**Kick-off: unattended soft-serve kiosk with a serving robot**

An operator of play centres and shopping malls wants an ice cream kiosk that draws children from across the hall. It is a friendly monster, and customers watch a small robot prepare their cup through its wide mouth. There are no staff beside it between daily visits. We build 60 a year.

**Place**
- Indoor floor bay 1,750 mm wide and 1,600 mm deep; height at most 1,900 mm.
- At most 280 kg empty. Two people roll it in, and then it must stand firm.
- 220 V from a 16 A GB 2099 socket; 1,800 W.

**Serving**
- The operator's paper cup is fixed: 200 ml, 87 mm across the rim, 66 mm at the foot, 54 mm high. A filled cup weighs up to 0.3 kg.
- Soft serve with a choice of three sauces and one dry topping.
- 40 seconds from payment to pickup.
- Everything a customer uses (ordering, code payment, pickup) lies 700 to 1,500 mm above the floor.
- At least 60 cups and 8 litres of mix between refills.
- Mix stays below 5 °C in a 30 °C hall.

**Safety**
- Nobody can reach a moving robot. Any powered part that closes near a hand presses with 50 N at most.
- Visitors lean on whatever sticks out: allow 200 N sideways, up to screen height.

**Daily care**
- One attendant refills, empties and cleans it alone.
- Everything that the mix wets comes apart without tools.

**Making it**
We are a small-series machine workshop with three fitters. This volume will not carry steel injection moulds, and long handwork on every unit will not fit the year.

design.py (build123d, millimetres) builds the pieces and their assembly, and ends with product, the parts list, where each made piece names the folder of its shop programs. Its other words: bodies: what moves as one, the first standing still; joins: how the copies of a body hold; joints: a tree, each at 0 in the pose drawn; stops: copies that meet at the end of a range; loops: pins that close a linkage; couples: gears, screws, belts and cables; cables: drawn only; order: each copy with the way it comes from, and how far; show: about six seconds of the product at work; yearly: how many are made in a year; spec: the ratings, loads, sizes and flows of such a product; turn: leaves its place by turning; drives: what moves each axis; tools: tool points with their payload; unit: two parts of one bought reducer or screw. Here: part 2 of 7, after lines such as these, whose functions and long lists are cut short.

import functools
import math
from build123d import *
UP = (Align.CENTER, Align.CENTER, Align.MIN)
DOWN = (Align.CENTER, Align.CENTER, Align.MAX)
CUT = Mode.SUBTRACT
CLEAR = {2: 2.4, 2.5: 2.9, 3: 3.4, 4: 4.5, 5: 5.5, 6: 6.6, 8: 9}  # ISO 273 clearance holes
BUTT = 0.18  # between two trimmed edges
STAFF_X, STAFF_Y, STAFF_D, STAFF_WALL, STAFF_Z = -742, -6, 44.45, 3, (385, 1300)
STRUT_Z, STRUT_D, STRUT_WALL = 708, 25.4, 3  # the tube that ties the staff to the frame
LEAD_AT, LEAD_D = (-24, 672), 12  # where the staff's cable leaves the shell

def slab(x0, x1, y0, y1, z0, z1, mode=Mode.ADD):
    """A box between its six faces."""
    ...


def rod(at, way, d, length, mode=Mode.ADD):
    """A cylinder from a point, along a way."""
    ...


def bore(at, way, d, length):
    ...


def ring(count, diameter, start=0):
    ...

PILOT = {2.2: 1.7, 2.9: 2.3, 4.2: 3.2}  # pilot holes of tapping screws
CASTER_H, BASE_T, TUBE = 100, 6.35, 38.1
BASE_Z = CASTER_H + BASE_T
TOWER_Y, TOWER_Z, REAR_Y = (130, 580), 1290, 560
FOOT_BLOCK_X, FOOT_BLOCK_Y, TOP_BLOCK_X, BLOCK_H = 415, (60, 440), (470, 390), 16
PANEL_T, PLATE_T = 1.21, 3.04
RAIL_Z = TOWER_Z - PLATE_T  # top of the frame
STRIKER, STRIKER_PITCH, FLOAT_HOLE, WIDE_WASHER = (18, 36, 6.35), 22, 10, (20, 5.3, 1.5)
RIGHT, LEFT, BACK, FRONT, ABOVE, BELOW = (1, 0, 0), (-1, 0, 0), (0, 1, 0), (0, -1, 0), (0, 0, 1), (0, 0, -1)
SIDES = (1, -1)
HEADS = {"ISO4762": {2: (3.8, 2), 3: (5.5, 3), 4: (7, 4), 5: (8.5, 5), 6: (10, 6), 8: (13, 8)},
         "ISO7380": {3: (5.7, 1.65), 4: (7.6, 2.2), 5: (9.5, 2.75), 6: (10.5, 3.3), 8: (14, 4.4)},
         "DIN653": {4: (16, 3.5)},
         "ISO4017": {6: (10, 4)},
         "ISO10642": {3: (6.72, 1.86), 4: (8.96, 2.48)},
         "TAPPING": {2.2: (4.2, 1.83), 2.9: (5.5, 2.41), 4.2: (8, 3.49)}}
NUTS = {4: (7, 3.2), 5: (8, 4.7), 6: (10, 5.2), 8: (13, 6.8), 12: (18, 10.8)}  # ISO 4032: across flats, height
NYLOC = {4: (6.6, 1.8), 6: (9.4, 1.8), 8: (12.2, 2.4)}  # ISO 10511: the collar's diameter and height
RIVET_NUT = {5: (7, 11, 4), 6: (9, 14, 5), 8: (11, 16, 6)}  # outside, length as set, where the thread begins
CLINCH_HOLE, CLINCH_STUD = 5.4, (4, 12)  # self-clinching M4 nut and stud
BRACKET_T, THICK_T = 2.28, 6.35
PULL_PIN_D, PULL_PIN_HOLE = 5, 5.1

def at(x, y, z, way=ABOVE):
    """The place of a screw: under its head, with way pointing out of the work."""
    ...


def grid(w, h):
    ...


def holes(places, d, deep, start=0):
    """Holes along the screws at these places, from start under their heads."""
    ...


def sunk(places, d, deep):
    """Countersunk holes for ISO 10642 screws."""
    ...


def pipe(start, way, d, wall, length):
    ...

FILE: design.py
def revolved(*profile, plane=Plane.XY):
    """A turned shape from its (radius, height) corners, about the plane's z."""
    with BuildPart() as shape:
        with BuildSketch(Plane(plane.origin, x_dir=plane.x_dir, z_dir=-plane.y_dir)):
            Polygon(*profile, align=None)
        revolve(axis=Axis(plane.origin, plane.z_dir))
    return shape.part


def strip(plane, corners, t, radius=None):
    """The section of a bent strip. One face follows the corners, and the metal lies to their left."""
    radius, near = radius or t, [Vector(c) for c in corners]
    left = [Vector(a.Y - b.Y, b.X - a.X).normalized() for a, b in zip(near, near[1:])]
    far = [p + (m + n) * (t / (1 + m.dot(n))) for p, m, n in zip(near, [left[0], *left], [*left, left[-1]])]
    with BuildSketch(plane) as bent:
        Polygon(*near, *far[::-1], align=None)
        for p, q, m, n in zip(near[1:], far[1:], left, left[1:]):
            for corner, r in zip((q, p) if m.cross(n).Z > 0 else (p, q), (radius, radius + t)):
                fillet(bent.vertices().sort_by_distance(corner)[0], r)
    return bent.sketch


def bent_rod(corners, radius, d, wall=0):
    """A rod or tube along a line through the corners."""
    with BuildPart() as part:
        with BuildLine():
            FilletPolyline(*corners, radius=radius)
        with BuildSketch(Plane(corners[0], z_dir=Vector(corners[1]) - Vector(corners[0]))):
            Circle(d / 2)
            if wall:
                Circle(d / 2 - wall, mode=CUT)
        sweep()
    return part.part


def pan(w, d, h, t):
    """A tray folded up on four sides, standing on z = 0."""
    with BuildPart() as tray:
        for plane, across, along in ((Plane.XZ, w / 2, d / 2), (Plane.YZ, d / 2, w / 2)):
            extrude(strip(plane, [(-across, h), (-across, 0), (across, 0), (across, h)], t), amount=along - 2 * t, both=True)
            with BuildSketch(plane):
                with Locations(*((side * (across - t / 2), h / 2 + t) for side in SIDES)):
                    Rectangle(t, h - 2 * t)
            extrude(amount=along - t - 0.2, both=True)
    return tray.part


def teeth(plane, module, count, play, first=0):
    pitch, base = module * count / 2, module * count / 2 * math.cos(math.radians(20))

    def flank(r, side, k):
        roll = math.acos(base / max(r, base))
        half = (math.pi * module - play) / 4 / pitch + math.tan(math.radians(20)) - math.radians(20) - math.tan(roll) + roll
        return Vector(r, 0).rotate(Axis.Z, first + 360 * k / count + side * math.degrees(half))
    root, tip = pitch - 1.25 * module, pitch + module
    with BuildSketch(plane) as gear:
        with BuildLine():
            for k in range(count):
                for side in SIDES:
                    Line(flank(root, side, k), flank(base, side, k))
                    ThreePointArc(*(flank(r, side, k) for r in (base, pitch + module / 4, tip)))
                Line(flank(tip, -1, k), flank(tip, 1, k))
                Line(flank(root, 1, k), flank(root, -1, k + 1))
        make_face()
    return gear.sketch


def rack_gap(module, play):
    """The corners of one gap of a rack: along it, and up from its pitch line."""
    half, slope = (math.pi * module + play) / 4, math.tan(math.radians(20))
    return [(side * (half + slope * h), h) for side, h in ((-1, -1.25 * module), (1, -1.25 * module), (1, 1.2 * module), (-1, 1.2 * module))]


def d_shape(plane, d, flat):
    """A shaft's section with a flat toward the plane's x."""
    with BuildSketch(plane) as shape:
        Circle(d / 2)
        with Locations((d - flat, 0)):
            Rectangle(d, d, mode=CUT)
    return shape.sketch


@functools.cache
def screw(spec):
    kind, size = spec.split()
    d, length = (float(v) for v in size.strip("M").split("x"))
    across, high = HEADS[kind][d] if kind in HEADS else (d, 0)
    top = 0 if kind == "ISO10642" else high
    with BuildPart() as part:
        Cylinder(d / 2, length, align=DOWN)
        if kind == "ISO10642":
            Cone(d / 2, across / 2, high, align=DOWN)
        elif kind == "ISO4017":
            with BuildSketch():
                RegularPolygon(across / 2, 6, major_radius=False)
            extrude(amount=high)
        elif high:
            Cylinder(across / 2, high, align=UP)
            if kind not in ("ISO4762", "DIN653"):
                fillet(part.edges().sort_by(Axis.Z)[-1], 0.8 * high if kind == "ISO7380" else 0.5 * high)
        if kind not in ("ROD", "DIN653", "ISO4017"):
            with BuildSketch(Plane.XY.offset(top)):
                if kind == "TAPPING":
                    Rectangle(0.9 * d, 0.2 * d)
                    Rectangle(0.2 * d, 0.9 * d)
                else:
                    RegularPolygon({"ISO4762": 0.4, "ISO4026": 0.25}.get(kind, 0.31) * d, 6, major_radius=False)
            extrude(amount=-0.55 * (high or d), mode=CUT)
    return part.part


@functools.cache
def nut(d):
    with BuildPart() as part:
        with BuildSketch():
            RegularPolygon(NUTS[d][0] / 2, 6, major_radius=False)
            Circle(d / 2, mode=CUT)
        extrude(amount=NUTS[d][1])
    return part.part


@functools.cache
def lock_nut(d):
    plain, (across, high) = nut(d), NYLOC[d]
    with BuildPart() as part:
        add(plain)
        pipe((0, 0, NUTS[d][1]), ABOVE, across, (across - d) / 2, high)
    return part.part


@functools.cache
def rivet_nut(d):  # its flush head and the bulge behind the wall are left out
    outside, length, _ = RIVET_NUT[d]
    with BuildPart() as part:
        pipe((0, 0, 0), BELOW, outside, (outside - d) / 2, length)
    return part.part


@functools.cache
def make_clinch_nut():
    return revolved((2, -0.9), (CLINCH_HOLE / 2, -0.9), (CLINCH_HOLE / 2, 0), (3.95, 0), (3.95, 2), (2, 2))


@functools.cache
def make_clinch_stud():
    with BuildPart() as stud:
        rod((0, 0, 0), ABOVE, *CLINCH_STUD)
    return stud.part


@functools.cache
def pull_pin(grip):
    """A pin with a knob, which a sprung ball keeps in its hole."""
    with BuildPart() as pin:
        Cylinder(PULL_PIN_D / 2, grip + 6, align=DOWN)
        chamfer(pin.edges().sort_by(Axis.Z)[0], 1)
        Cylinder(PULL_PIN_D, 12, align=UP)
        with Locations((0, 0, 6)):
            Torus(PULL_PIN_D + 3, 4.5, mode=CUT)
        with Locations((PULL_PIN_D / 2 - 1, 0, -grip - 1.2)):
            Sphere(1.5)
    return pin.part


@functools.cache
def o_ring(inside, cord):
    with BuildPart() as seal:
        Torus((inside + cord) / 2, cord / 2)
    return seal.part


@functools.cache
def sleeve(outside, inside, length):
    """Washers, bearing rings, inserts and lengths of tube, from z = 0."""
    with BuildPart() as part:
        pipe((0, 0, 0), ABOVE, outside, (outside - inside) / 2, length)
    return part.part


@functools.cache
def make_insert(d=3, length=4):
    with BuildPart() as insert:
        pipe((0, 0, 0), BELOW, d + 1, 0.5, length)
    return insert.part


@functools.cache
def bearing_ring(outside, inside, width, corner):
    with BuildPart() as part:
        pipe((0, 0, 0), ABOVE, outside, (outside - inside) / 2, width)
        chamfer(part.edges().filter_by(GeomType.CIRCLE), corner)
    return part.part


def make_small_inner_ring():  # ball bearing 686
    return bearing_ring(8.2, 6, 5, 0.15)


def make_small_outer_ring():
    return bearing_ring(13, 8.6, 5, 0.15)


GEARMOTOR_D, GEARMOTOR_L, GEARMOTOR_BOSS, GEARMOTOR_SHAFT = 25, 62, 7, (4, 20)  # 25GA
GEARMOTOR_HOLES = [at(0, side * 8.5, 0) for side in SIDES]


@functools.cache
def make_gearmotor():
    with BuildPart() as motor:
        Cylinder(GEARMOTOR_D / 2, 21, align=DOWN)
        Cylinder(GEARMOTOR_D / 2 - 0.3, GEARMOTOR_L, align=DOWN)
        Cylinder(GEARMOTOR_BOSS / 2, 2.5, align=UP)
        bore((0, 0, -8), ABOVE, GEARMOTOR_SHAFT[0] + 0.06, 11)
        holes(GEARMOTOR_HOLES, 3, 6)
    return motor.part


def motor_shaft(d, length, sunk_in=7.9, plain=3, flat=0.5):
    with BuildPart() as shaft:
        rod((0, 0, -sunk_in), ABOVE, d, sunk_in + plain)
        extrude(d_shape(Plane.XY.offset(plain), d, flat), amount=length - plain)
    return shaft.part


@functools.cache
def make_gearmotor_shaft():
    return motor_shaft(*GEARMOTOR_SHAFT)


STEPPER_W, STEPPER_L, STEPPER_PILOT = 42.3, 58, 22  # NEMA 17 with an encoder
STEPPER_HOLES = [at(x, y, 0) for x, y in grid(31, 31)]


def stepper(shaft):
    with BuildPart() as motor:
        Box(STEPPER_W, STEPPER_W, STEPPER_L, align=DOWN)
        chamfer(motor.edges().filter_by(Axis.Z), 4)
        Cylinder(STEPPER_PILOT / 2, 2, align=UP)
        bore((0, 0, -20), ABOVE, shaft + 0.06, 22)
        holes(STEPPER_HOLES, 3, 5)
    return motor.part


def behind(places, grip):
    """The places of the nuts on these screws."""
    return [p * Pos(0, 0, -grip) * Rot(180, 0, 0) for p in places]


def on(place, places, lift=0):
    """Places of a part, seen from where the part stands; lift moves each along its own axis."""
    return [place * p * Pos(0, 0, lift) for p in places]


# ---------------------------------------------------------------- frame and cabinet
CAB_X, CAB_Y, CAB_R, CAB_Z, DECK_Z = 320, -400, 100, 240, 730
UNDER_DECK, HALF_TUBE, TUBE_WALL = DECK_Z - PLATE_T, TUBE / 2, 3
FRAME_X, FRONT_Y, MID_Y = CAB_X - PANEL_T - HALF_TUBE, -281, TOWER_Y[0] + PLATE_T + HALF_TUBE
SILL_Z, DECK_RAIL_Z, TOP_RAIL_Z = BASE_Z + TUBE, UNDER_DECK - HALF_TUBE, RAIL_Z - HALF_TUBE
DECK_RAIL_L = MID_Y - FRONT_Y
DECK_RAIL_Y, REAR_FACE = (MID_Y + FRONT_Y) / 2 - HALF_TUBE, REAR_Y + HALF_TUBE
FREEZER_Z = 1040
SHELF_Z, TIE_RAIL_Z, RACK_RAIL_Z, PANEL_HOLE = 988, 560, 260, RIVET_NUT[5][0]
BOX_RAIL_Z, RAIL_SCREW_X = (656, SHELF_Z - THICK_T - HALF_TUBE), 250
PANEL_CLEAR = 6.5  # the rivet nuts' holes are drilled from a jig once the frame is welded, and each panel floats 0.75 on its screws
WRAP_SCREW_Z, TOWER_SCREW_Z, DECK_SCREW_Y, WRAP_SCREW_Y = (420, 620), (300, 780, 1200), 130, 170
# The cabinet's front is a panel of its own. It meets the sides on the front uprights, and comes out through the open mouth, for belt, door drive and hoses
WRAP_Z, SEAM_SCREW_Y = 380, 9.5  # its lower edge; the screws on both sides of the seam
CASTER_PCD, CASTER_PLATE, WHEEL_D, WHEEL_W, CASTER_TRAIL = 60, (80, 3), 75, 26, 24
CASTERS = [Pos(side * FRAME_X, y, 0) for y in (FRONT_Y, REAR_Y) for side in SIDES]
CASTER_HOLES = [at(x, y, CASTER_H - CASTER_PLATE[1], BELOW) for x, y in grid(CASTER_PCD, CASTER_PCD)]
CASTER_SCREWS = [c * p for c in CASTERS for p in CASTER_HOLES]
DECK_SCREWS = [at(side * FRAME_X, DECK_RAIL_Y + k * DECK_SCREW_Y, DECK_Z) for side in SIDES for k in SIDES]
WRAP_SCREWS = [at(side * CAB_X, y, z, (side, 0, 0)) for side in SIDES for y, z in [*((FRONT_Y + k * SEAM_SCREW_Y, z) for k in (-1, 1) for z in WRAP_SCREW_Z), *((DECK_RAIL_Y + k * WRAP_SCREW_Y, DECK_RAIL_Z) for k in SIDES)]]
SIDE_SCREWS = [at(side * CAB_X, y, z, (side, 0, 0)) for side in SIDES for y in (MID_Y, REAR_Y) for z in TOWER_SCREW_Z]
TOWER_SCREWS = [at(side * FRAME_X, TOWER_Y[0], z, FRONT) for side in SIDES for z in TOWER_SCREW_Z[1:]]
ROOF_SCREWS = [at(side * RAIL_SCREW_X, y, TOWER_Z) for y in (MID_Y, REAR_Y) for side in SIDES]
FOOT_BLOCK_SCREWS = [at(side * FOOT_BLOCK_X, y, BASE_Z + BLOCK_H) for y in FOOT_BLOCK_Y for side in SIDES]
TOP_BLOCK_SCREWS = [at(side * x, y, RAIL_Z + BLOCK_H) for x, y in zip(TOP_BLOCK_X, (MID_Y, REAR_Y)) for side in SIDES]
BLOCK_WASHER = (17, 6.4, 3)  # DIN 7349 M6
LEVELLER, LEVELLER_X = (60, 14, 125), 355  # levelling feet, wound down once the kiosk stands in its place: the pad's diameter and height, the stem's top
LEVELLERS = [Pos(side * LEVELLER_X, y, 0) for y in FOOT_BLOCK_Y for side in SIDES]
DECK_EARTH, TOWER_EARTH, FRAME_EARTH = at(200, 50, DECK_Z, BELOW), at(200, TOWER_Y[0], 780, BACK), at(FRAME_X, REAR_Y - HALF_TUBE, TOWER_SCREW_Z[1], FRONT)
DECK_BACK, SEALANT = TOWER_Y[0] - 3, (8, 6)  # the joint behind the upstand is filled and coved with silicone: how deep, how high
KERB_X, KERB_W, KERB_Y, UPSTAND = 315, 6.35, (-295, DECK_BACK - 2 * PLATE_T), 30  # the deck turns up against the tower
ROOF_KERB, ROOF_DRAIN_AT = (420, 12), (-150, 480)  # a square kerb round the hopper keeps spills on the roof, which drains to the tank: side, height
ROOF_KERBS = [Pos(0, TOWER_Y[0] + PLATE_T + ROOF_KERB[0] / 2, TOWER_Z) * Rot(0, 0, 90 * k) for k in range(4)]
EDGE_SCREW_X, EDGE_SCREW_Y, CONDUIT = 185, CAB_Y + 8, (21, 6, 41)  # conduit: diameter, pitch and number of its ribs
CONDUIT_AT, CONDUIT_THREAD = at(-CAB_X, *LEAD_AT, LEFT), (16, 8)  # M16 x 1.5
EDGE_SCREWS = [at(side * EDGE_SCREW_X, EDGE_SCREW_Y, DECK_Z) for side in SIDES]


def frame_tube(plane, length, start=None):
    with BuildSketch(plane.offset(-length / 2 if start is None else start)) as tube:
        Rectangle(TUBE, TUBE)
        Rectangle(TUBE - 2 * TUBE_WALL, TUBE - 2 * TUBE_WALL, mode=CUT)
    extrude(tube.sketch, amount=length)


def make_base_plate():
    half = CASTER_PLATE[0] / 2 + 2
    with BuildPart() as plate:
        with BuildSketch(Plane.XY.offset(CASTER_H)) as outline:
            with Locations((0, (FRONT_Y + REAR_Y) / 2)):
                Rectangle(2 * (FRAME_X + half), REAR_Y - FRONT_Y + 2 * half)
            with Locations(*((0, y) for y in FOOT_BLOCK_Y)):
                Rectangle(2 * FOOT_BLOCK_X + 26, 60)
            fillet(outline.vertices(), 10)
            for x, y, w, h in AIR_WAYS:
                with Locations((x, y)):
                    RectangleRounded(w, h, 20, mode=CUT)
        extrude(amount=BASE_T)
        holes(CASTER_SCREWS, CLEAR[8], 10)
        holes(LEVELLERS, 14, BASE_T, -BASE_Z)
        holes([*FOOT_BLOCK_SCREWS, *COMPRESSOR_SCREWS, *CONDENSER_SCREWS], 6, 30)
    return plate.part


def make_side_rail():
    with BuildPart() as rail:
        frame_tube(Plane.XZ, REAR_Y - FRONT_Y + TUBE)
    return rail.part


def make_cross_rail():
    with BuildPart() as rail:
        frame_tube(Plane.YZ, 2 * FRAME_X - TUBE)
    return rail.part


def make_box_rail():
    with BuildPart() as rail:
        frame_tube(Plane.YZ, 2 * FRAME_X - TUBE)
        holes([at(side * RAIL_SCREW_X, 0, HALF_TUBE) for side in SIDES], PANEL_HOLE, 5)
    return rail.part


def top_rail(block_x):
    with BuildPart() as rail:
        frame_tube(Plane.YZ, 2 * block_x + 30)
        for x, d in ((RAIL_SCREW_X, PANEL_HOLE), (block_x, RIVET_NUT[6][0])):
            holes([at(side * x, 0, HALF_TUBE) for side in SIDES], d, 5)
    return rail.part


def make_top_rail():
    return top_rail(TOP_BLOCK_X[0])


def make_rear_top_rail():
    return top_rail(TOP_BLOCK_X[1])


def make_front_upright():
    with BuildPart() as post:
        frame_tube(Plane.XY, DECK_RAIL_Z - HALF_TUBE - SILL_Z, SILL_Z)
        holes([at(HALF_TUBE, k * SEAM_SCREW_Y, z, RIGHT) for k in SIDES for z in WRAP_SCREW_Z], PANEL_HOLE, 5)
    return post.part


def make_tower_upright():
    with BuildPart() as post:
        frame_tube(Plane.XY, RAIL_Z - TUBE - SILL_Z, SILL_Z)
        holes([p for z in TOWER_SCREW_Z for p in (at(HALF_TUBE, 0, z, RIGHT), at(0, -HALF_TUBE, z, FRONT))], PANEL_HOLE, 5)
    return post.part


def deck_rail(side):
    with BuildPart() as rail:
        frame_tube(Plane.XZ, DECK_RAIL_L)
        holes([at(0, k * DECK_SCREW_Y, HALF_TUBE) for k in SIDES] + [at(side * HALF_TUBE, k * WRAP_SCREW_Y, 0, (side, 0, 0)) for k in SIDES], PANEL_HOLE, 5)
        if side > 0:
            holes([at(0, 0, HALF_TUBE)], 18, 5)  # room for the topping post's screw
        else:
            holes([at(-HALF_TUBE, STAFF_Y - DECK_RAIL_Y, STRUT_Z - DECK_RAIL_Z, LEFT)], CLEAR[8], 5)
            holes(on(Pos(FRAME_X, -DECK_RAIL_Y, -DECK_RAIL_Z), STRUT_SCREWS), RIVET_NUT[6][0], 5, THICK_T + PANEL_T)
            holes([at(HALF_TUBE, STAFF_Y - DECK_RAIL_Y, STRUT_Z - DECK_RAIL_Z, RIGHT)], 22, 5)  # a socket reaches the tie rod's nut, which clamps the near wall only
    return rail.part


def make_right_deck_rail():
    return deck_rail(1)


def make_left_deck_rail():
    return deck_rail(-1)


def make_caster_fork():
    size, t = CASTER_PLATE
    with BuildPart() as fork:
        with BuildSketch(Plane.XY.offset(CASTER_H - t)):
            RectangleRounded(size, size, 8)
        extrude(amount=t)
        rod((0, 0, WHEEL_D + 4), ABOVE, 58, CASTER_H - t - WHEEL_D - 4)
        with BuildSketch(Plane.YZ):
            Polygon((-22, WHEEL_D + 6), (CASTER_TRAIL - 8, WHEEL_D / 2 - 9), (CASTER_TRAIL + 10, WHEEL_D / 2 - 5), (23, WHEEL_D + 6), align=None)
        extrude(amount=WHEEL_W / 2 + 4, both=True)
        slab(-WHEEL_W / 2 - 1, WHEEL_W / 2 + 1, -40, 70, 0, WHEEL_D + 4, CUT)
        rod((-WHEEL_W / 2 - 7, CASTER_TRAIL, WHEEL_D / 2), RIGHT, 10, WHEEL_W + 14)
        slab(-15, 15, 20, 70, WHEEL_D + 5, WHEEL_D + 8)  # the brake's pedal
        holes(CASTER_HOLES, CLEAR[8], t)
    return fork.part


def make_caster_wheel():
    with BuildPart() as wheel:
        rod((-WHEEL_W / 2, CASTER_TRAIL, WHEEL_D / 2), RIGHT, WHEEL_D, WHEEL_W)
        fillet(wheel.edges().filter_by(GeomType.CIRCLE), 6)
        bore((-WHEEL_W / 2, CASTER_TRAIL, WHEEL_D / 2), RIGHT, 10.1, WHEEL_W)
    return wheel.part


def make_levelling_foot():
    (d, high, top), (across, hexagon) = LEVELLER, NUTS[12]
    pad = revolved((0, 0), (d / 2, 0), (d / 2, 5), (12, high), (0, high))
    with BuildPart() as foot:
        add(pad)
        with BuildSketch(Plane.XY.offset(high)):
            RegularPolygon(across / 2, 6, major_radius=False)
        extrude(amount=hexagon)
        rod((0, 0, high), ABOVE, 12, top - high)
    return foot.part


def make_cabinet():
    back = FRONT_Y - BUTT
    with BuildPart() as wrap:
        extrude(strip(Plane.XY.offset(WRAP_Z), [(-CAB_X, back), (-CAB_X, CAB_Y), (CAB_X, CAB_Y), (CAB_X, back)], PANEL_T, CAB_R - PANEL_T), amount=UNDER_DECK - WRAP_Z)
        holes(WRAP_SCREWS, PANEL_CLEAR, 2)
    return wrap.part


def cabinet_side(side):
    with BuildPart() as panel:
        slab(side * (CAB_X - PANEL_T), side * CAB_X, FRONT_Y, MID_Y - HALF_TUBE, CAB_Z, UNDER_DECK)
        holes(WRAP_SCREWS, PANEL_CLEAR, 2)
        if side < 0:
            holes([STRUT], FLOAT_HOLE, 2)
            holes(STRUT_SCREWS, CLEAR[6] + 1, 2, THICK_T)
            holes([CONDUIT_AT], CONDUIT_THREAD[0] + 0.3, 2)
    return panel.part


def make_cabinet_side_right():
    return cabinet_side(1)


def make_cabinet_side_left():
    return cabinet_side(-1)


def make_cabinet_tab():
    with BuildPart() as tab:
        slab(-12, 12, CAB_Y + PANEL_T, EDGE_SCREW_Y + 8, UNDER_DECK - PLATE_T, UNDER_DECK)
        holes([at(0, EDGE_SCREW_Y, UNDER_DECK)], 3, PLATE_T)
    return tab.part


def make_conduit():
    """Corrugated, with a threaded end. It takes the staff's cable from the cabinet to the shell."""
    (d, pitch, count), neck, long = CONDUIT, CONDUIT_THREAD[0] / 2, CONDUIT_THREAD[1]
    ribs = [(d / 2 - deep, (k + share) * pitch) for k in range(count) for deep, share in ((0, 0), (0, 0.5), (1.5, 0.75))]
    return revolved((neck - 2.5, -long), (neck, -long), (neck, 0), *ribs, (d / 2 - 2.5, ribs[-1][1]), (d / 2 - 2.5, 2), (neck - 2.5, 2))


def make_deck():
    with BuildPart() as deck:
        extrude(strip(Plane.YZ, [(CAB_Y, UNDER_DECK), (DECK_BACK, UNDER_DECK), (DECK_BACK, DECK_Z + UPSTAND)], PLATE_T), amount=CAB_X, both=True)
        fillet(deck.edges().filter_by(Axis.Z).group_by(Axis.Y)[0], CAB_R)
        for side in SIDES:  # the door's legs pass here
            slab(side * (LEG_X - 1), side * (DOOR_X + 1), DOOR_Y - 1, DOOR_Y + DOOR_T + 1, UNDER_DECK, DECK_Z, CUT)
        holes([at(*ROBOT_AT, DECK_Z)], PEDESTAL_SHOULDER, PLATE_T)
        holes([at(*DRAIN_AT, DECK_Z), at(*DISH_AT, DECK_Z)], DRAIN_D + 3, PLATE_T)
        holes(EDGE_SCREWS, CLEAR[3], PLATE_T)
        holes([at(x, y, DECK_Z) for x, y in DECK_CABLE_HOLES], GROMMET_HOLE, PLATE_T)
        holes(DECK_SCREWS, PANEL_CLEAR, PLATE_T)
        holes([*PEDESTAL_SCREWS, *POST_FOOT_SCREWS], CLEAR[5], PLATE_T)
        holes(TOPPING_FOOT_SCREW, CLEAR[8], PLATE_T)
        holes(SAUCE_FITTINGS, FITTING_D, PLATE_T)
        holes([*STAND_SCREWS, *ANGLE_FOOT_SCREWS], CLEAR[4], 8)
        holes([*HAT_STUDS, *DOOR_BRACKET_STUDS, DECK_EARTH], CLINCH_STUD[0], PLATE_T, -PLATE_T)
        holes(TURN_SENSOR_SCREWS + DOOR_SENSOR_SCREWS + OPEN_SENSOR_SCREWS, 3, 8)
    return deck.part


def make_kerb():
    with BuildPart() as kerb:
        slab(-KERB_W / 2, KERB_W / 2, *KERB_Y, DECK_Z, DECK_Z + KERB_W)
    return kerb.part


def make_deck_sealant():
    (deep, high), wall, top = SEALANT, TOWER_Y[0], DECK_Z + UPSTAND
    with BuildPart() as bead:
        with BuildSketch(Plane.YZ):
            Polygon((wall, top - deep), (wall, top + high), (DECK_BACK - PLATE_T, top), (DECK_BACK, top), (DECK_BACK, top - deep), align=None)
        extrude(amount=CAB_X, both=True)
    return bead.part


def make_tower_front():
    with BuildPart() as panel:
        slab(-CAB_X, CAB_X, TOWER_Y[0], TOWER_Y[0] + PLATE_T, UNDER_DECK, RAIL_Z)
        holes([at(0, TOWER_Y[0], FREEZER_Z, FRONT)], CYLINDER_D + 0.4, PLATE_T)
        holes([at(x, TOWER_Y[0], FREEZER_Z + z, FRONT) for x, z in grid(*STUD_GRID)], CLEAR[8], PLATE_T)
        holes([at(x, TOWER_Y[0], z, FRONT) for x, z in TOWER_CABLE_HOLES], GROMMET_HOLE, PLATE_T)
        holes(TOWER_SCREWS, PANEL_CLEAR, PLATE_T)
        holes([TOWER_EARTH], CLINCH_STUD[0], PLATE_T, -PLATE_T)
        holes(HEAD_SENSOR_SCREWS, 3, 8)
    return panel.part


def make_tower_side():
    with BuildPart() as panel:
        slab(CAB_X - PANEL_T, CAB_X, MID_Y - HALF_TUBE, REAR_FACE, CAB_Z, RAIL_Z)
        holes(SIDE_SCREWS[:len(SIDE_SCREWS) // 2], PANEL_CLEAR, PANEL_T)
        for y in (MID_Y, REAR_Y):  # the top rails pass here
            slab(0, CAB_X, y - HALF_TUBE - 1, y + HALF_TUBE + 1, RAIL_Z - TUBE - 1, RAIL_Z, CUT)
    return panel.part


def make_roof():
    w, d = (size / 2 + 0.15 for size in HOPPER[:2])
    with BuildPart() as roof:
        slab(-CAB_X, CAB_X, TOWER_Y[0], REAR_FACE, RAIL_Z, TOWER_Z)
        slab(-w, w, HOPPER_Y - d, HOPPER_Y + d, RAIL_Z, TOWER_Z, CUT)
        holes([at(*ROOF_DRAIN_AT, TOWER_Z)], DRAIN_D + 3, PLATE_T)
        holes(ROOF_SCREWS, FLOAT_HOLE, PLATE_T)  # the hopper finds its place on the feed neck
    return roof.part


def make_roof_kerb():
    half, high = ROOF_KERB[0] / 2, ROOF_KERB[1]
    with BuildPart() as kerb:
        slab(-half, half - PLATE_T, -half, PLATE_T - half, 0, high)
    return kerb.part


GROMMET_HOLE = 12
DECK_CABLE_HOLES = [(-246, -304), (-240, 74), (-122, -290), (118, -388)]
TOWER_CABLE_HOLES = [(0, 1236), (262, 1130)]


@functools.cache
def make_grommet():
    r = GROMMET_HOLE / 2
    return revolved((r - 2, -PLATE_T - 1), (r, -PLATE_T - 1), (r, 0), (r + 2.5, 0), (r + 2, 1.5), (r - 2, 1.5))


# ---------------------------------------------------------------- serving robot: drawn about its own axis, facing -y
ROBOT_AT, ROBOT_TURN, REACH = (0, -130), -47, 180
ROBOT = Pos(*ROBOT_AT) * Rot(0, 0, ROBOT_TURN)
TURN_RANGE, LIFT_RANGE, ARM_RANGE, JAW_TRAVEL = (-80, 230), (-42, 58), (-30, 45), 10

# A1: a hollow shaft in two 6812 bearings, turned 5:1 by an HTD 3M belt
PEDESTAL_D, PEDESTAL_TOP, PEDESTAL_PCD, PEDESTAL_SHOULDER, CAP_D, CAP_T = 114.3, 784, 96, 72, 120, 6
BIG_BEARING, BIG_BEARING_Z, BIG_RING_D = (60, 78, 10), (DECK_Z, 766), 67
SHAFT_BORE, SHAFT_FLANGE_D, SHAFT_Z, CIRCLIP = 52, 88.9, (700, 706, 786), (57, 2.15)  # DIN 471
BELT_PITCH, PULLEY_TEETH, BELT_W, BELT_T, BELT_Z, TURN_MOTOR_X, TURN_MOTOR_Z = 3, (100, 20), 9, 2, 713, -89.2, 696
PULLEY_D = [n * BELT_PITCH / math.pi - 0.76 for n in PULLEY_TEETH]
HAT_W, HAT_SPAN, HAT_FLANGE, BELT_TAKE_UP = 46, 32, 24, 5
TURN_MOTOR = Pos(TURN_MOTOR_X, ROBOT_AT[1], TURN_MOTOR_Z)
PEDESTAL_SCREWS = [at(x, ROBOT_AT[1] + y, UNDER_DECK, BELOW) for x, y in ring(4, PEDESTAL_PCD, 45)]
HAT_STUDS = [at(TURN_MOTOR_X + x, ROBOT_AT[1] + y, DECK_Z, BELOW) for x, y in grid(28, 2 * HAT_SPAN + 1.3 * HAT_FLANGE)]
TURN_MOTOR_SCREWS = on(TURN_MOTOR, STEPPER_HOLES, BRACKET_T)
SENSOR, SENSOR_HOLE = (24, 10, 3), 7  # Hall switch
HOME_R, TIP_RELIEF = 42, (6, 2)  # the home magnet's circle; room for the tip of a screw
TURN_MAGNET = Rot(0, 0, -ROBOT_TURN - TURN_RANGE[0]) * at(HOME_R, 0, BELT_Z + BELT_W / 2 + 2.5)  # home is the low end of the range
STOP_R, STOP_LUG = 48, 32  # a pin in the pedestal stops a lug of so many degrees under the turntable, just past each end
TURN_STOP, STOP_SEAT = at(0, STOP_R, PEDESTAL_TOP), (5.98, 8)
TURN_SENSOR = Pos(HOME_R, ROBOT_AT[1], UNDER_DECK) * Rot(0, 0, 60) * Pos(SENSOR_HOLE, 0, 0) * Rot(180, 0, 0)
TURN_SENSOR_SCREWS = [TURN_SENSOR * Pos(SENSOR_HOLE, 0, SENSOR[2])]
PULLEY_SET_SCREW = [at(BIG_BEARING[0] / 2 + 16, 0, BELT_Z, RIGHT)]

# A2: a column on an MGN12H carriage, raised by a Tr8 x 4 lead screw
COLUMN_W, COLUMN_WALL, COLUMN_TOP = 31.75, 2, 866
GUIDE_H, GUIDE_RAIL, CARRIAGE, CARRIAGE_PITCH, SPINE = 13, (12, 8, 25), (27, 10, 45.4), 20, (38.1, 9.525)
CARRIAGE_Z = SHAFT_Z[0] - LIFT_RANGE[1] - CARRIAGE[2] / 2
FOOT_Z, COLUMN_Z, SPINE_Y = CARRIAGE_Z + LIFT_RANGE[0] - CARRIAGE[2] / 2, CARRIAGE_Z - 14, COLUMN_W / 2 + GUIDE_H
LEAD_SCREW_D, LEAD, LEAD_L, LEAD_NUT, PLUG_L = 8, 4, 150, (22, 3.5, 10.2, 15, 16), 30  # nut: flange, its thickness, body, length, screw circle
LIFT_MOTOR = Pos(0, 0, FOOT_Z - THICK_T)
SPINE_TOP_SCREWS = [at(side * 11, SPINE_Y + SPINE[1] / 2, SHAFT_Z[1]) for side in SIDES]
SPINE_FOOT_SCREWS = [at(side * 11, SPINE_Y + SPINE[1] / 2, FOOT_Z - THICK_T, BELOW) for side in SIDES]
GUIDE_HOLES = [at(0, SPINE_Y - 3.5, (FOOT_Z + SHAFT_Z[0]) / 2 + (k - 2.5) * GUIDE_RAIL[2], FRONT) for k in range(6)]
GUIDE_SCREWS = GUIDE_HOLES[:2] + GUIDE_HOLES[4:]
CARRIAGE_SCREWS = [at(x, -COLUMN_W / 2, CARRIAGE_Z + z, FRONT) for x, z in grid(CARRIAGE_PITCH, CARRIAGE_PITCH)]
LIFT_MOTOR_SCREWS = on(LIFT_MOTOR, STEPPER_HOLES, THICK_T)
NUT_SCREWS = [at(0, side * LEAD_NUT[4] / 2, COLUMN_Z - LEAD_NUT[1], BELOW) for side in SIDES]
LIFT_SENSOR = Plane((SPINE[0] / 2, SPINE_Y + SPINE[1] / 2 - SENSOR_HOLE, FOOT_Z + CARRIAGE[2] / 2), x_dir=BACK, z_dir=RIGHT).location  # home is the low end of the stroke
LIFT_MAGNET = at(CARRIAGE[0] / 2, LIFT_SENSOR.position.Y - SENSOR_HOLE, CARRIAGE_Z, RIGHT)
LIFT_SENSOR_SCREWS = [LIFT_SENSOR * Pos(SENSOR_HOLE, 0, SENSOR[2])]
# The robot's cable is clipped to the column and rides with it through the turntable; its slack hangs under the deck
CABLE_D, CABLE_HOLE, CLIP_T, CABLE_CLIP_REACH = 5, 8, 1.5, 8
CABLE_X = COLUMN_W / 2 + CLIP_T + CABLE_D / 2
CABLE_CLIP = Plane((CABLE_X, 0, CARRIAGE_Z), x_dir=BACK, z_dir=BELOW).location
CABLE_CLIP_SCREW = [at(COLUMN_W / 2 + CLIP_T, -CABLE_CLIP_REACH, CARRIAGE_Z, RIGHT)]

# torso, head and A3
SHOULDER_Z, DRUM_R, DRUM_X, SKIN_T = 890, 52, 37, 2.5
ARM_L, ARM_X, LINK_Z, DISC_D, DISC_X, DISC_TEETH, DISC_FLOOR = 120, 37.5, 916, 82, (44.5, 51), 24, 46
SERVO, SERVO_X, SERVO_NOSE, HORN_D, HORN_PCD = (35, 45.2, 24.7), 33, 10, 20, 14  # bus servo
HEAD, HEAD_Z, HEAD_R, VISOR, NECK, CREST = (94, 86, 70), 978, 21, (85, 61, 3), (20, 28, 921), (42, 6)
EYE_LIGHT, FACE_BOARD, FACE_BOARD_Y = (18, -5, 9.5, 2.4), (70, 44), -30  # eye light: x, height, radius, width
BACKPACK_Y, BACKPACK_Z = (32, 70), (848, 934)
TORSO_BOLTS = [at(22, y, z, RIGHT) for y, z in ((-8, COLUMN_TOP - 13), (8, COLUMN_TOP - 13), (0, NECK[2] + 8))]
TORSO_NUTS = [p * Pos(0, 0, -44 - NUTS[4][1]) for p in TORSO_BOLTS]
BACKPACK_SCREWS = [at(side * 22, DRUM_R + 4, SHOULDER_Z, BACK) for side in SIDES]
DISC_SCREWS = [*(at(DISC_FLOOR, 0, SHOULDER_Z + side * HORN_PCD / 2, RIGHT) for side in SIDES), at(-DISC_FLOOR, 0, SHOULDER_Z, LEFT)]
WRIST_SCREWS = [at(side * (ARM_X + PLATE_T), -ARM_L, SHOULDER_Z, (side, 0, 0)) for side in SIDES]
LINK_PINS = [at(-DRUM_X, y, LINK_Z, LEFT) for y in (0, -ARM_L)]
FACE_SCREWS = [at(side * (FACE_BOARD[0] / 2 - 5), FACE_BOARD_Y - 1.6, HEAD_Z - 14, FRONT) for side in SIDES]
SHOULDER_BEARING, SHOULDER_SEAT, WRIST_D = at(-DRUM_X, 0, SHOULDER_Z, RIGHT), 12.97, 6.35  # a 686 bearing in reamed nylon

# A4: a pinion between two racks
GRIP_Y, GRIP_Z, GRIP_LID, PINION_Y, PINION_TEETH = (-128, -82), 882, 921.25, -103, 18
RACK_Z, STEM_Z, STEM_X, JAW_W, PRINT_PLAY = (908, 913.75), (914, 921), (3, 15), 6, 0.25
MICRO_SERVO, MICRO_X, MICRO_TOP, MICRO_TABS = (23, 12, 21), 5.5, 906, 28
CUP_R, CUP_RIM_R, CUP_H, CUP_RIM = (33, 40.6), 43.5, 54, 3
MICRO_SCREWS = [at(MICRO_X + side * MICRO_TABS / 2, PINION_Y, MICRO_TOP - 1) for side in SIDES]
GRIP_LID_SCREWS = [at(side * 31, PINION_Y, GRIP_LID + 3) for side in SIDES]
PINION_SCREW = [at(0, PINION_Y, RACK_Z[1] - PRINT_PLAY)]

def make_pedestal():
    (low, high), r, seat_r, inner = BIG_BEARING_Z, PEDESTAL_D / 2, BIG_BEARING[1] / 2 - 0.005, PEDESTAL_SHOULDER / 2
    blank = revolved((seat_r + 0.5, low), (r, low), (r, PEDESTAL_TOP), (seat_r + 0.5, PEDESTAL_TOP), (seat_r, PEDESTAL_TOP - 0.5), (seat_r, high), (inner, high),
                     (inner, low + BIG_BEARING[2]), (seat_r, low + BIG_BEARING[2]), (seat_r, low + 0.5))
    with BuildPart() as pedestal:
        add(blank)
        holes([Pos(0, -ROBOT_AT[1], 0) * p for p in PEDESTAL_SCREWS], 5, 16, PLATE_T)
        holes([Pos(0, -ROBOT_AT[1], 0) * p for p in TURN_SENSOR_SCREWS], *TIP_RELIEF, SENSOR[2] + PLATE_T)
        holes([TURN_STOP], STOP_SEAT[0], STOP_SEAT[1] + 2)
    return pedestal.part


def make_big_inner_ring():
    return bearing_ring(BIG_RING_D, BIG_BEARING[0], BIG_BEARING[2], 0.3)


def make_big_outer_ring():
    return bearing_ring(BIG_BEARING[1], BIG_RING_D + 0.2, BIG_BEARING[2], 0.3)


def make_hollow_shaft():  # g6: it slides into both bearings, and retaining compound holds their rings
    (low, flange, top), r, groove = SHAFT_Z, BIG_BEARING[0] / 2 - 0.012, BIG_BEARING_Z[1] + BIG_BEARING[2]
    blank = revolved((SHAFT_BORE / 2, low), (SHAFT_FLANGE_D / 2, low), (SHAFT_FLANGE_D / 2, flange), (r, flange), (r, groove), (CIRCLIP[0] / 2, groove), (CIRCLIP[0] / 2, groove + CIRCLIP[1]),
                     (r, groove + CIRCLIP[1]), (r, top - 1), (r - 1, top), (SHAFT_BORE / 2, top))
    with BuildPart() as shaft:
        add(blank)
        sunk(SPINE_TOP_SCREWS, 4, flange - low)
    return shaft.part


def make_circlip():
    with BuildPart() as clip:
        pipe((0, 0, 0), ABOVE, BIG_RING_D - 1, (BIG_RING_D - 1 - CIRCLIP[0]) / 2, 2)
        slab(0, BIG_RING_D, -4, 4, 0, 2, CUT)
    return clip.part


def pulley(d, hole, low, hub, top):
    """A flanged pulley at the belt's height, with its hub up to top."""
    r, z0, z1 = d / 2, BELT_Z - BELT_W / 2 - 1, BELT_Z + BELT_W / 2 + 1
    return revolved((hole / 2, low), (r + 2.5, low), (r + 2.5, z0), (r, z0), (r, z1), (r + 2.5, z1), (r + 2.5, z1 + 1.5), (hub / 2, z1 + 1.5), (hub / 2, top), (hole / 2, top))


def make_turn_pulley():
    blank = pulley(PULLEY_D[0], BIG_BEARING[0] + 0.04, SHAFT_Z[1], BIG_RING_D - 2, DECK_Z)
    with BuildPart() as wheel:
        add(blank)
        holes(PULLEY_SET_SCREW, 4, 22, -4)
    return wheel.part


MOTOR_SET_SCREW = [TURN_MOTOR * at(2 + 5, 0, BELT_Z - TURN_MOTOR_Z, RIGHT)]


def make_motor_pulley():
    blank = pulley(PULLEY_D[1], 5.02, SHAFT_Z[1], 12, BELT_Z + 8)
    with BuildPart() as wheel:
        add(blank)
        bore((0, 0, BELT_Z), RIGHT, 3, 12)
    return wheel.part


def make_turn_belt():  # the teeth of belt and pulleys are left out
    def loop(thick):
        (big, small), span = (d / 2 + thick for d in PULLEY_D), -TURN_MOTOR_X
        lean = math.degrees(math.asin((big - small) / span))
        with BuildSketch(Plane.XY.offset(BELT_Z)) as shape:
            with BuildLine():
                a, b = CenterArc((0, 0), big, -90 - lean, 180 + 2 * lean), CenterArc((-span, 0), small, 90 + lean, 180 - 2 * lean)
                Line(a @ 1, b @ 0)
                Line(b @ 1, a @ 0)
            make_face()
        return shape.sketch
    with BuildPart() as belt:
        extrude(loop(BELT_T), amount=BELT_W / 2, both=True)
        extrude(loop(0), amount=BELT_W / 2, both=True, mode=CUT)
    return belt.part


def make_turn_motor():
    return stepper(5)


def make_turn_motor_shaft():
    return motor_shaft(5, 24, 19.9)


def make_motor_hat():
    y, top, edge_y = ROBOT_AT[1], UNDER_DECK - BRACKET_T, HAT_SPAN + HAT_FLANGE
    corners = [(y - edge_y, top), (y - HAT_SPAN, top), (y - HAT_SPAN, TURN_MOTOR_Z), (y + HAT_SPAN, TURN_MOTOR_Z), (y + HAT_SPAN, top), (y + edge_y, top)]
    with BuildPart() as hat:
        extrude(strip(Plane.YZ.offset(TURN_MOTOR_X), corners, BRACKET_T), amount=HAT_W / 2, both=True)
        holes([TURN_MOTOR * Pos(0, 0, BRACKET_T)], STEPPER_PILOT + 0.4, BRACKET_T)
        holes(TURN_MOTOR_SCREWS, CLEAR[3], BRACKET_T)
        with BuildSketch(Plane.XY.offset(top)):  # slots, to tension the belt
            with Locations(*((p.position.X, p.position.Y) for p in HAT_STUDS)):
                SlotCenterToCenter(BELT_TAKE_UP, CLEAR[4])
        extrude(amount=BRACKET_T, mode=CUT)
    return hat.part


def make_home_switch():
    with BuildPart() as switch:
        Box(*SENSOR, align=UP)
        bore((SENSOR_HOLE, 0, 0), ABOVE, 3.2, SENSOR[2])
    return switch.part


def make_magnet():
    with BuildPart() as magnet:
        Cylinder(3, 2, align=UP)
    return magnet.part


def make_turntable():
    top, r = SHAFT_Z[2] + CAP_T, CAP_D / 2
    blank = revolved((0, top), (0, top - 3), (SHAFT_BORE / 2 - 2.1, top - 3), (SHAFT_BORE / 2 - 2.1, top - 14), (SHAFT_BORE / 2 - 0.1, top - 14), (SHAFT_BORE / 2 - 0.1, SHAFT_Z[2]), (BIG_BEARING[0] / 2, SHAFT_Z[2]),
                     (BIG_BEARING[0] / 2, top - 3), (r - 2, top - 3), (r - 2, PEDESTAL_TOP - 1), (r, PEDESTAL_TOP - 1), (r, top - 1), (r - 1, top))
    with BuildPart() as cap:
        add(blank)
        half = COLUMN_W / 2 + 0.5
        slab(-half, half, -half, half, top - 14, top, CUT)
        slab(0, CABLE_X + CABLE_HOLE / 2 - 0.5, -CABLE_HOLE / 2, CABLE_HOLE / 2, top - 14, top, CUT)
        with BuildSketch(Plane.XZ.rotated((0, 0, 270 - ROBOT_TURN - sum(TURN_RANGE) / 2 - STOP_LUG / 2))):
            with Locations((STOP_R, top - 5)):
                Rectangle(10, 4)
        revolve(axis=Axis.Z, revolution_arc=STOP_LUG)
    return cap.part


def make_spine():
    with BuildPart() as spine:
        slab(-SPINE[0] / 2, SPINE[0] / 2, SPINE_Y, SPINE_Y + SPINE[1], FOOT_Z, SHAFT_Z[0])
        holes(SPINE_TOP_SCREWS + SPINE_FOOT_SCREWS, 4, 21)
        holes(GUIDE_SCREWS, 3, 15)
        holes(LIFT_SENSOR_SCREWS, 3, 11)
    return spine.part


def make_lift_foot():
    with BuildPart() as foot:
        slab(-STEPPER_W / 2 - 1, STEPPER_W / 2 + 1, -STEPPER_W / 2 - 1, SPINE_Y + SPINE[1] + 3, FOOT_Z - THICK_T, FOOT_Z)
        fillet(foot.edges().filter_by(Axis.Z), 5)
        holes([at(0, 0, FOOT_Z)], STEPPER_PILOT + 0.5, THICK_T)
        sunk(LIFT_MOTOR_SCREWS, 3, THICK_T)
        holes(SPINE_FOOT_SCREWS, CLEAR[4], THICK_T)
    return foot.part


def make_guide_rail():
    w, h, _ = GUIDE_RAIL
    with BuildPart() as rail:
        slab(-w / 2, w / 2, SPINE_Y - h, SPINE_Y, FOOT_Z + 0.2, SHAFT_Z[0] - 0.2)
        for side in SIDES:
            slab(side * (w / 2 - 1), side * w, SPINE_Y - h + 1.5, SPINE_Y - h + 3.5, FOOT_Z, SHAFT_Z[0], CUT)
        holes(GUIDE_HOLES, 3.5, 4)
        holes(GUIDE_HOLES, 6, h, -h)
    return rail.part


def make_carriage():
    (w, h, _), (wide, high, long) = GUIDE_RAIL, CARRIAGE
    z0, z1 = CARRIAGE_Z - long / 2, CARRIAGE_Z + long / 2
    with BuildPart() as carriage:
        slab(-wide / 2, wide / 2, COLUMN_W / 2, COLUMN_W / 2 + high, z0, z1)
        slab(-w / 2 - 0.04, w / 2 + 0.04, SPINE_Y - h - 0.04, SPINE_Y, z0, z1, CUT)
        for side in SIDES:
            slab(side * (w / 2 - 0.96), side * w, SPINE_Y - h + 1.54, SPINE_Y - h + 3.46, z0, z1)
        holes(CARRIAGE_SCREWS, 3, 4, COLUMN_W)
    return carriage.part


def make_lift_motor():
    return stepper(LEAD_SCREW_D)


def make_lead_screw():
    with BuildPart() as spindle:
        rod((0, 0, -19.9), ABOVE, LEAD_SCREW_D, LEAD_L + 19.9)
    return spindle.part


def make_lead_nut():
    flange, t, body, length, _ = LEAD_NUT
    with BuildPart() as part:
        rod((0, 0, COLUMN_Z - t), ABOVE, flange, t)
        rod((0, 0, COLUMN_Z - t), ABOVE, body, length)
        bore((0, 0, COLUMN_Z - t), ABOVE, LEAD_SCREW_D + 0.1, length)
        holes(NUT_SCREWS, CLEAR[3], t)
    return part.part


def make_column():
    with BuildPart() as column:
        with BuildSketch(Plane.XY.offset(COLUMN_Z)):
            Rectangle(COLUMN_W, COLUMN_W)
            Rectangle(COLUMN_W - 2 * COLUMN_WALL, COLUMN_W - 2 * COLUMN_WALL, mode=CUT)
        extrude(amount=COLUMN_TOP - COLUMN_Z)
        holes(CARRIAGE_SCREWS, CLEAR[3], COLUMN_W)
        holes(TORSO_BOLTS[:2], CLEAR[4], 50)
        holes(CABLE_CLIP_SCREW, CLEAR[3], COLUMN_WALL, CLIP_T)
    return column.part


def make_column_plug():
    w = COLUMN_W - 2 * COLUMN_WALL - 0.1
    with BuildPart() as plug:
        slab(-w / 2, w / 2, -w / 2, w / 2, COLUMN_Z, COLUMN_Z + PLUG_L)
        chamfer(plug.edges().group_by(Axis.Z)[-1], 1)
        bore((0, 0, COLUMN_Z), ABOVE, LEAD_NUT[2] + 0.3, PLUG_L)
        holes(CARRIAGE_SCREWS, CLEAR[3], COLUMN_W)
        holes(NUT_SCREWS, 4, 6, LEAD_NUT[1])
        holes(CABLE_CLIP_SCREW, PILOT[2.9], 15)
    return plug.part


def torso(side):
    """The right (1) or left (-1) half of the drum, with sockets for the column and the neck."""
    way, column, (neck_x, neck_y, neck_z) = (side, 0, 0), COLUMN_W / 2 + 0.05, NECK
    with BuildPart() as drum:
        rod((0, 0, SHOULDER_Z), way, 2 * DRUM_R, DRUM_X)
        fillet(drum.faces().sort_by(Axis.X)[-1 if side > 0 else 0].edges(), 4)
    with BuildPart() as half:
        add(drum.part)
        bore((0, 0, SHOULDER_Z), way, 2 * (DRUM_R - 3), DRUM_X - 3)
        slab(0, side * (column + 3), -column - 3, column + 3, SHOULDER_Z - DRUM_R, COLUMN_TOP + 3)
        slab(0, side * (neck_x / 2 + 3), -neck_y / 2 - 3, neck_y / 2 + 3, neck_z + 1, SHOULDER_Z + DRUM_R)
        for p in TORSO_BOLTS:
            rod((0, p.position.Y, p.position.Z), way, 12, DRUM_X - 1)
        rod((side * 22, 39, SHOULDER_Z), BACK, 8, 14)
        if side > 0:  # the servo's pocket
            slab(0, DRUM_X - 1, -SERVO_NOSE - 2.5, SERVO[1] - SERVO_NOSE + 2.5, SHOULDER_Z - SERVO[2] / 2 - 2.5, SHOULDER_Z + SERVO[2] / 2 + 2.5)
            slab(0, SERVO_X, -SERVO_NOSE - 0.1, SERVO[1] - SERVO_NOSE + 0.1, SHOULDER_Z - SERVO[2] / 2 - 0.1, SHOULDER_Z + SERVO[2] / 2 + 0.1, CUT)
            bore((0, 0, SHOULDER_Z), way, HORN_D + 1, DRUM_X)
            holes(TORSO_BOLTS, 8, 20, -20)
        else:  # the servo's prop, the bearing's seat and the link's insert
            rod((SERVO_X - SERVO[0], 22, SHOULDER_Z), way, 9, DRUM_X - 3)
            for z, d in ((SHOULDER_Z, 19), (LINK_Z, 9)):
                rod((-DRUM_X, 0, z), RIGHT, d, 7.5)
            holes([at(-DRUM_X, 0, SHOULDER_Z, LEFT)], SHOULDER_SEAT, 8)
            holes(LINK_PINS[:1], 4, 6)
            with BuildSketch(*(Plane(p).offset(NUTS[4][1]) for p in TORSO_NUTS)):
                RegularPolygon(NUTS[4][0] / 2 + 0.15, 6, major_radius=False)
            extrude(amount=-20, mode=CUT)
        add(drum.part, mode=Mode.INTERSECT)
        slab(0, side * column, -COLUMN_W / 2 - PRINT_PLAY, COLUMN_W / 2 + PRINT_PLAY, SHOULDER_Z - DRUM_R, COLUMN_TOP, CUT)
        slab(0, side * (neck_x / 2 + 0.05), -neck_y / 2 - PRINT_PLAY, neck_y / 2 + PRINT_PLAY, neck_z, SHOULDER_Z + DRUM_R, CUT)
        holes(TORSO_BOLTS, CLEAR[4], 60)
        holes(BACKPACK_SCREWS, PILOT[2.9], 16)
        bore((0, -40, SHOULDER_Z - 18), FRONT, CABLE_HOLE, 14)
        if side > 0:  # the cable comes in beside the column
            slab(column - 1, CABLE_X + CABLE_D / 2 + 1, -CABLE_D / 2 - 0.4, CABLE_D / 2 + 0.4, SHOULDER_Z - DRUM_R, COLUMN_TOP + 4, CUT)
    return half.part


def make_right_torso():
    return torso(1)


def make_left_torso():
    return torso(-1)


def make_backpack():
    (front, back), (low, top) = BACKPACK_Y, BACKPACK_Z
    with BuildPart() as pack:
        slab(-DRUM_X, DRUM_X, front, back, low, top)
        fillet(pack.edges().filter_by(Axis.Y) + pack.faces().sort_by(Axis.Y)[-1].edges(), 5)
        slab(SKIN_T - DRUM_X, DRUM_X - SKIN_T, front, back - SKIN_T, low + SKIN_T, top - SKIN_T, CUT)
        for p in BACKPACK_SCREWS:
            rod((p.position.X, front, SHOULDER_Z), BACK, 10, back - front - 1)
        bore((-DRUM_X, 0, SHOULDER_Z), RIGHT, 2 * DRUM_R, 2 * DRUM_X)
        holes(BACKPACK_SCREWS, 3.2, 6)
        holes(BACKPACK_SCREWS, 6.4, 20, -20)
    return pack.part


def face_outline(y, w, h):
    """The outline of the face, or one parallel to it, in the plane at y."""
    with BuildSketch(Plane.XZ.offset(-y)) as outline:
        with Locations((0, HEAD_Z)):
            RectangleRounded(w, h, HEAD_R - (HEAD[0] - w) / 2)
    return outline.sketch


def make_head():
    (w, d, h), (neck_x, neck_y, neck_z) = HEAD, NECK
    with BuildPart() as room:
        extrude(face_outline(d / 2 - SKIN_T, w - 2 * SKIN_T, h - 2 * SKIN_T), amount=d - SKIN_T - 6)
        fillet(room.faces().sort_by(Axis.Y)[-1].edges(), 16 - SKIN_T)
    with BuildPart() as crest:
        with BuildSketch(Plane.XY.offset(HEAD_Z + h / 2 - 1)):
            with Locations((0, -4)):
                RectangleRounded(CREST[0], d - 22, 6)
        extrude(amount=CREST[1] + 1, taper=25)
        fillet(crest.faces().sort_by(Axis.Z)[-1].edges(), 2)
    with BuildPart() as head:
        extrude(face_outline(d / 2, w, h), amount=d)
        fillet(head.faces().sort_by(Axis.Y)[-1].edges(), 16)
        fillet(head.faces().sort_by(Axis.Y)[0].edges(), 3)
        add(crest.part)
        slab(-neck_x / 2, neck_x / 2, -neck_y / 2, neck_y / 2, neck_z, HEAD_Z)
        add(room.part, mode=CUT)
        for p in FACE_SCREWS:
            rod((p.position.X, FACE_BOARD_Y, p.position.Z), BACK, 7, d / 2 - FACE_BOARD_Y - 1.5)
        extrude(face_outline(VISOR[2] + 0.1 - d / 2, VISOR[0] + 0.3, VISOR[1] + 0.3), amount=5, mode=CUT)
        extrude(face_outline(7 - d / 2, VISOR[0] - 4, VISOR[1] - 4), amount=7, mode=CUT)
        slab(-6, 6, 4, neck_y / 2 - 2, neck_z, HEAD_Z - h / 2 + 4, CUT)
        holes(TORSO_BOLTS[2:], CLEAR[4], 50)
        holes(FACE_SCREWS, PILOT[2.9], 10)
    return head.part


def eye_arc(x, grow=0):
    _, z, r, w = EYE_LIGHT
    with BuildSketch(Plane.XZ.offset(HEAD[1] / 2 - VISOR[2])) as arc:
        with BuildLine(mode=Mode.PRIVATE) as line:
            CenterArc((x, HEAD_Z + z), r, 15, 150)
        SlotArc(line.line.edge(), w + grow)
    return arc.sketch


def make_visor():
    with BuildPart() as visor:
        extrude(face_outline(VISOR[2] - HEAD[1] / 2, *VISOR[:2]), amount=VISOR[2])
        for side in SIDES:
            extrude(eye_arc(side * EYE_LIGHT[0], 0.2), amount=VISOR[2], dir=FRONT, mode=CUT)
    return visor.part


def make_eye_light():
    with BuildPart() as light:
        extrude(eye_arc(0), amount=VISOR[2], dir=FRONT)
    return light.part


def bare_board(size, screws):
    with BuildPart() as board:
        with BuildSketch():
            RectangleRounded(*size, 3)
            with Locations(*screws):
                Circle(1.6, mode=CUT)
        extrude(amount=1.6)
    return board.part


FACE_BOARD_HOLES = [(p.position.X, p.position.Z - HEAD_Z) for p in FACE_SCREWS]


def make_face_board():
    return bare_board(FACE_BOARD, FACE_BOARD_HOLES)


def make_arm_servo():
    with BuildPart() as servo:
        slab(SERVO_X - SERVO[0], SERVO_X, -SERVO_NOSE, SERVO[1] - SERVO_NOSE, SHOULDER_Z - SERVO[2] / 2, SHOULDER_Z + SERVO[2] / 2)
        bore((SERVO_X, 0, SHOULDER_Z), LEFT, 6.06, 10)
    return servo.part


def make_arm_servo_horn():
    with BuildPart() as horn:
        rod((ARM_X, 0, SHOULDER_Z), LEFT, HORN_D, ARM_X - SERVO_X - 0.2)
        rod((ARM_X, 0, SHOULDER_Z), LEFT, 6, ARM_X - SERVO_X + 9.9)
        holes(DISC_SCREWS[:2], 3, 20)
    return horn.part


def make_stub_axle():
    length = ARM_X - DRUM_X + 5
    return revolved((1.5, 0), (2.7, 0), (3, 0.3), (3, length), (4, length), (4, length + 2), (1.5, length + 2))


def make_arm():
    with BuildPart() as arm:
        with BuildSketch(Plane.YZ):
            with BuildLine():
                lean = math.degrees(math.asin((12.5 - 8) / ARM_L))
                a, b = CenterArc((0, SHOULDER_Z), 12.5, -90 - lean, 180 + 2 * lean), CenterArc((-ARM_L, SHOULDER_Z), 8, 90 + lean, 180 - 2 * lean)
                Line(a @ 1, b @ 0)
                Line(b @ 1, a @ 0)
            make_face()
            with Locations((-ARM_L, SHOULDER_Z), *((0, SHOULDER_Z + k * HORN_PCD / 2) for k in (-1, 0, 1))):
                Circle(CLEAR[3] / 2, mode=CUT)
        extrude(amount=PLATE_T / 2, both=True)
    return arm.part


def make_level_link():
    with BuildPart() as link:
        with BuildSketch(Plane.YZ.offset(-ARM_X)):
            with Locations((-ARM_L / 2, LINK_Z)):
                SlotCenterToCenter(ARM_L, 10)
        extrude(amount=-PLATE_T)
        holes(LINK_PINS, 4.1, 10, -10)
    return link.part


def make_link_pin():  # ISO 7379 shoulder screw
    with BuildPart() as pin:
        Cylinder(1.5, 4, align=DOWN)
        Cylinder(2, 4, align=UP)
        rod((0, 0, 4), ABOVE, 7, 3)
        with BuildSketch(Plane.XY.offset(7)):
            RegularPolygon(1, 6, major_radius=False)
        extrude(amount=-2, mode=CUT)
    return pin.part


def make_shoulder_disc():
    with BuildPart() as disc:
        rod((DISC_X[0], 0, SHOULDER_Z), RIGHT, DISC_D - 7, DISC_X[1] - DISC_X[0])
        fillet(disc.faces().sort_by(Axis.X)[-1].edges(), 3)
        with BuildSketch(Plane.YZ.offset(DISC_X[0])):
            with Locations((0, SHOULDER_Z)):
                with PolarLocations(DISC_D / 2 - 2.5, DISC_TEETH):
                    RectangleRounded(5, 5, 1.2)
        extrude(amount=3)
        rod((ARM_X + PLATE_T, 0, SHOULDER_Z), RIGHT, 23, 5)
        with BuildSketch(Plane.YZ.offset(DISC_FLOOR)):
            with Locations((0, SHOULDER_Z)):
                RectangleRounded(9, 40, 2)
        extrude(amount=10, mode=CUT)
        holes([at(DISC_FLOOR, 0, SHOULDER_Z + k * HORN_PCD / 2, RIGHT) for k in (-1, 0, 1)], CLEAR[3], 10)
    return disc.part


def make_wrist_pin():
    with BuildPart() as pin:
        rod((-ARM_X, -ARM_L, SHOULDER_Z), RIGHT, WRIST_D, 2 * ARM_X)
        holes(WRIST_SCREWS, 3, 13)
    return pin.part


RACK_BACK = PINION_TEETH / 2 + 5  # from the pinion's axis
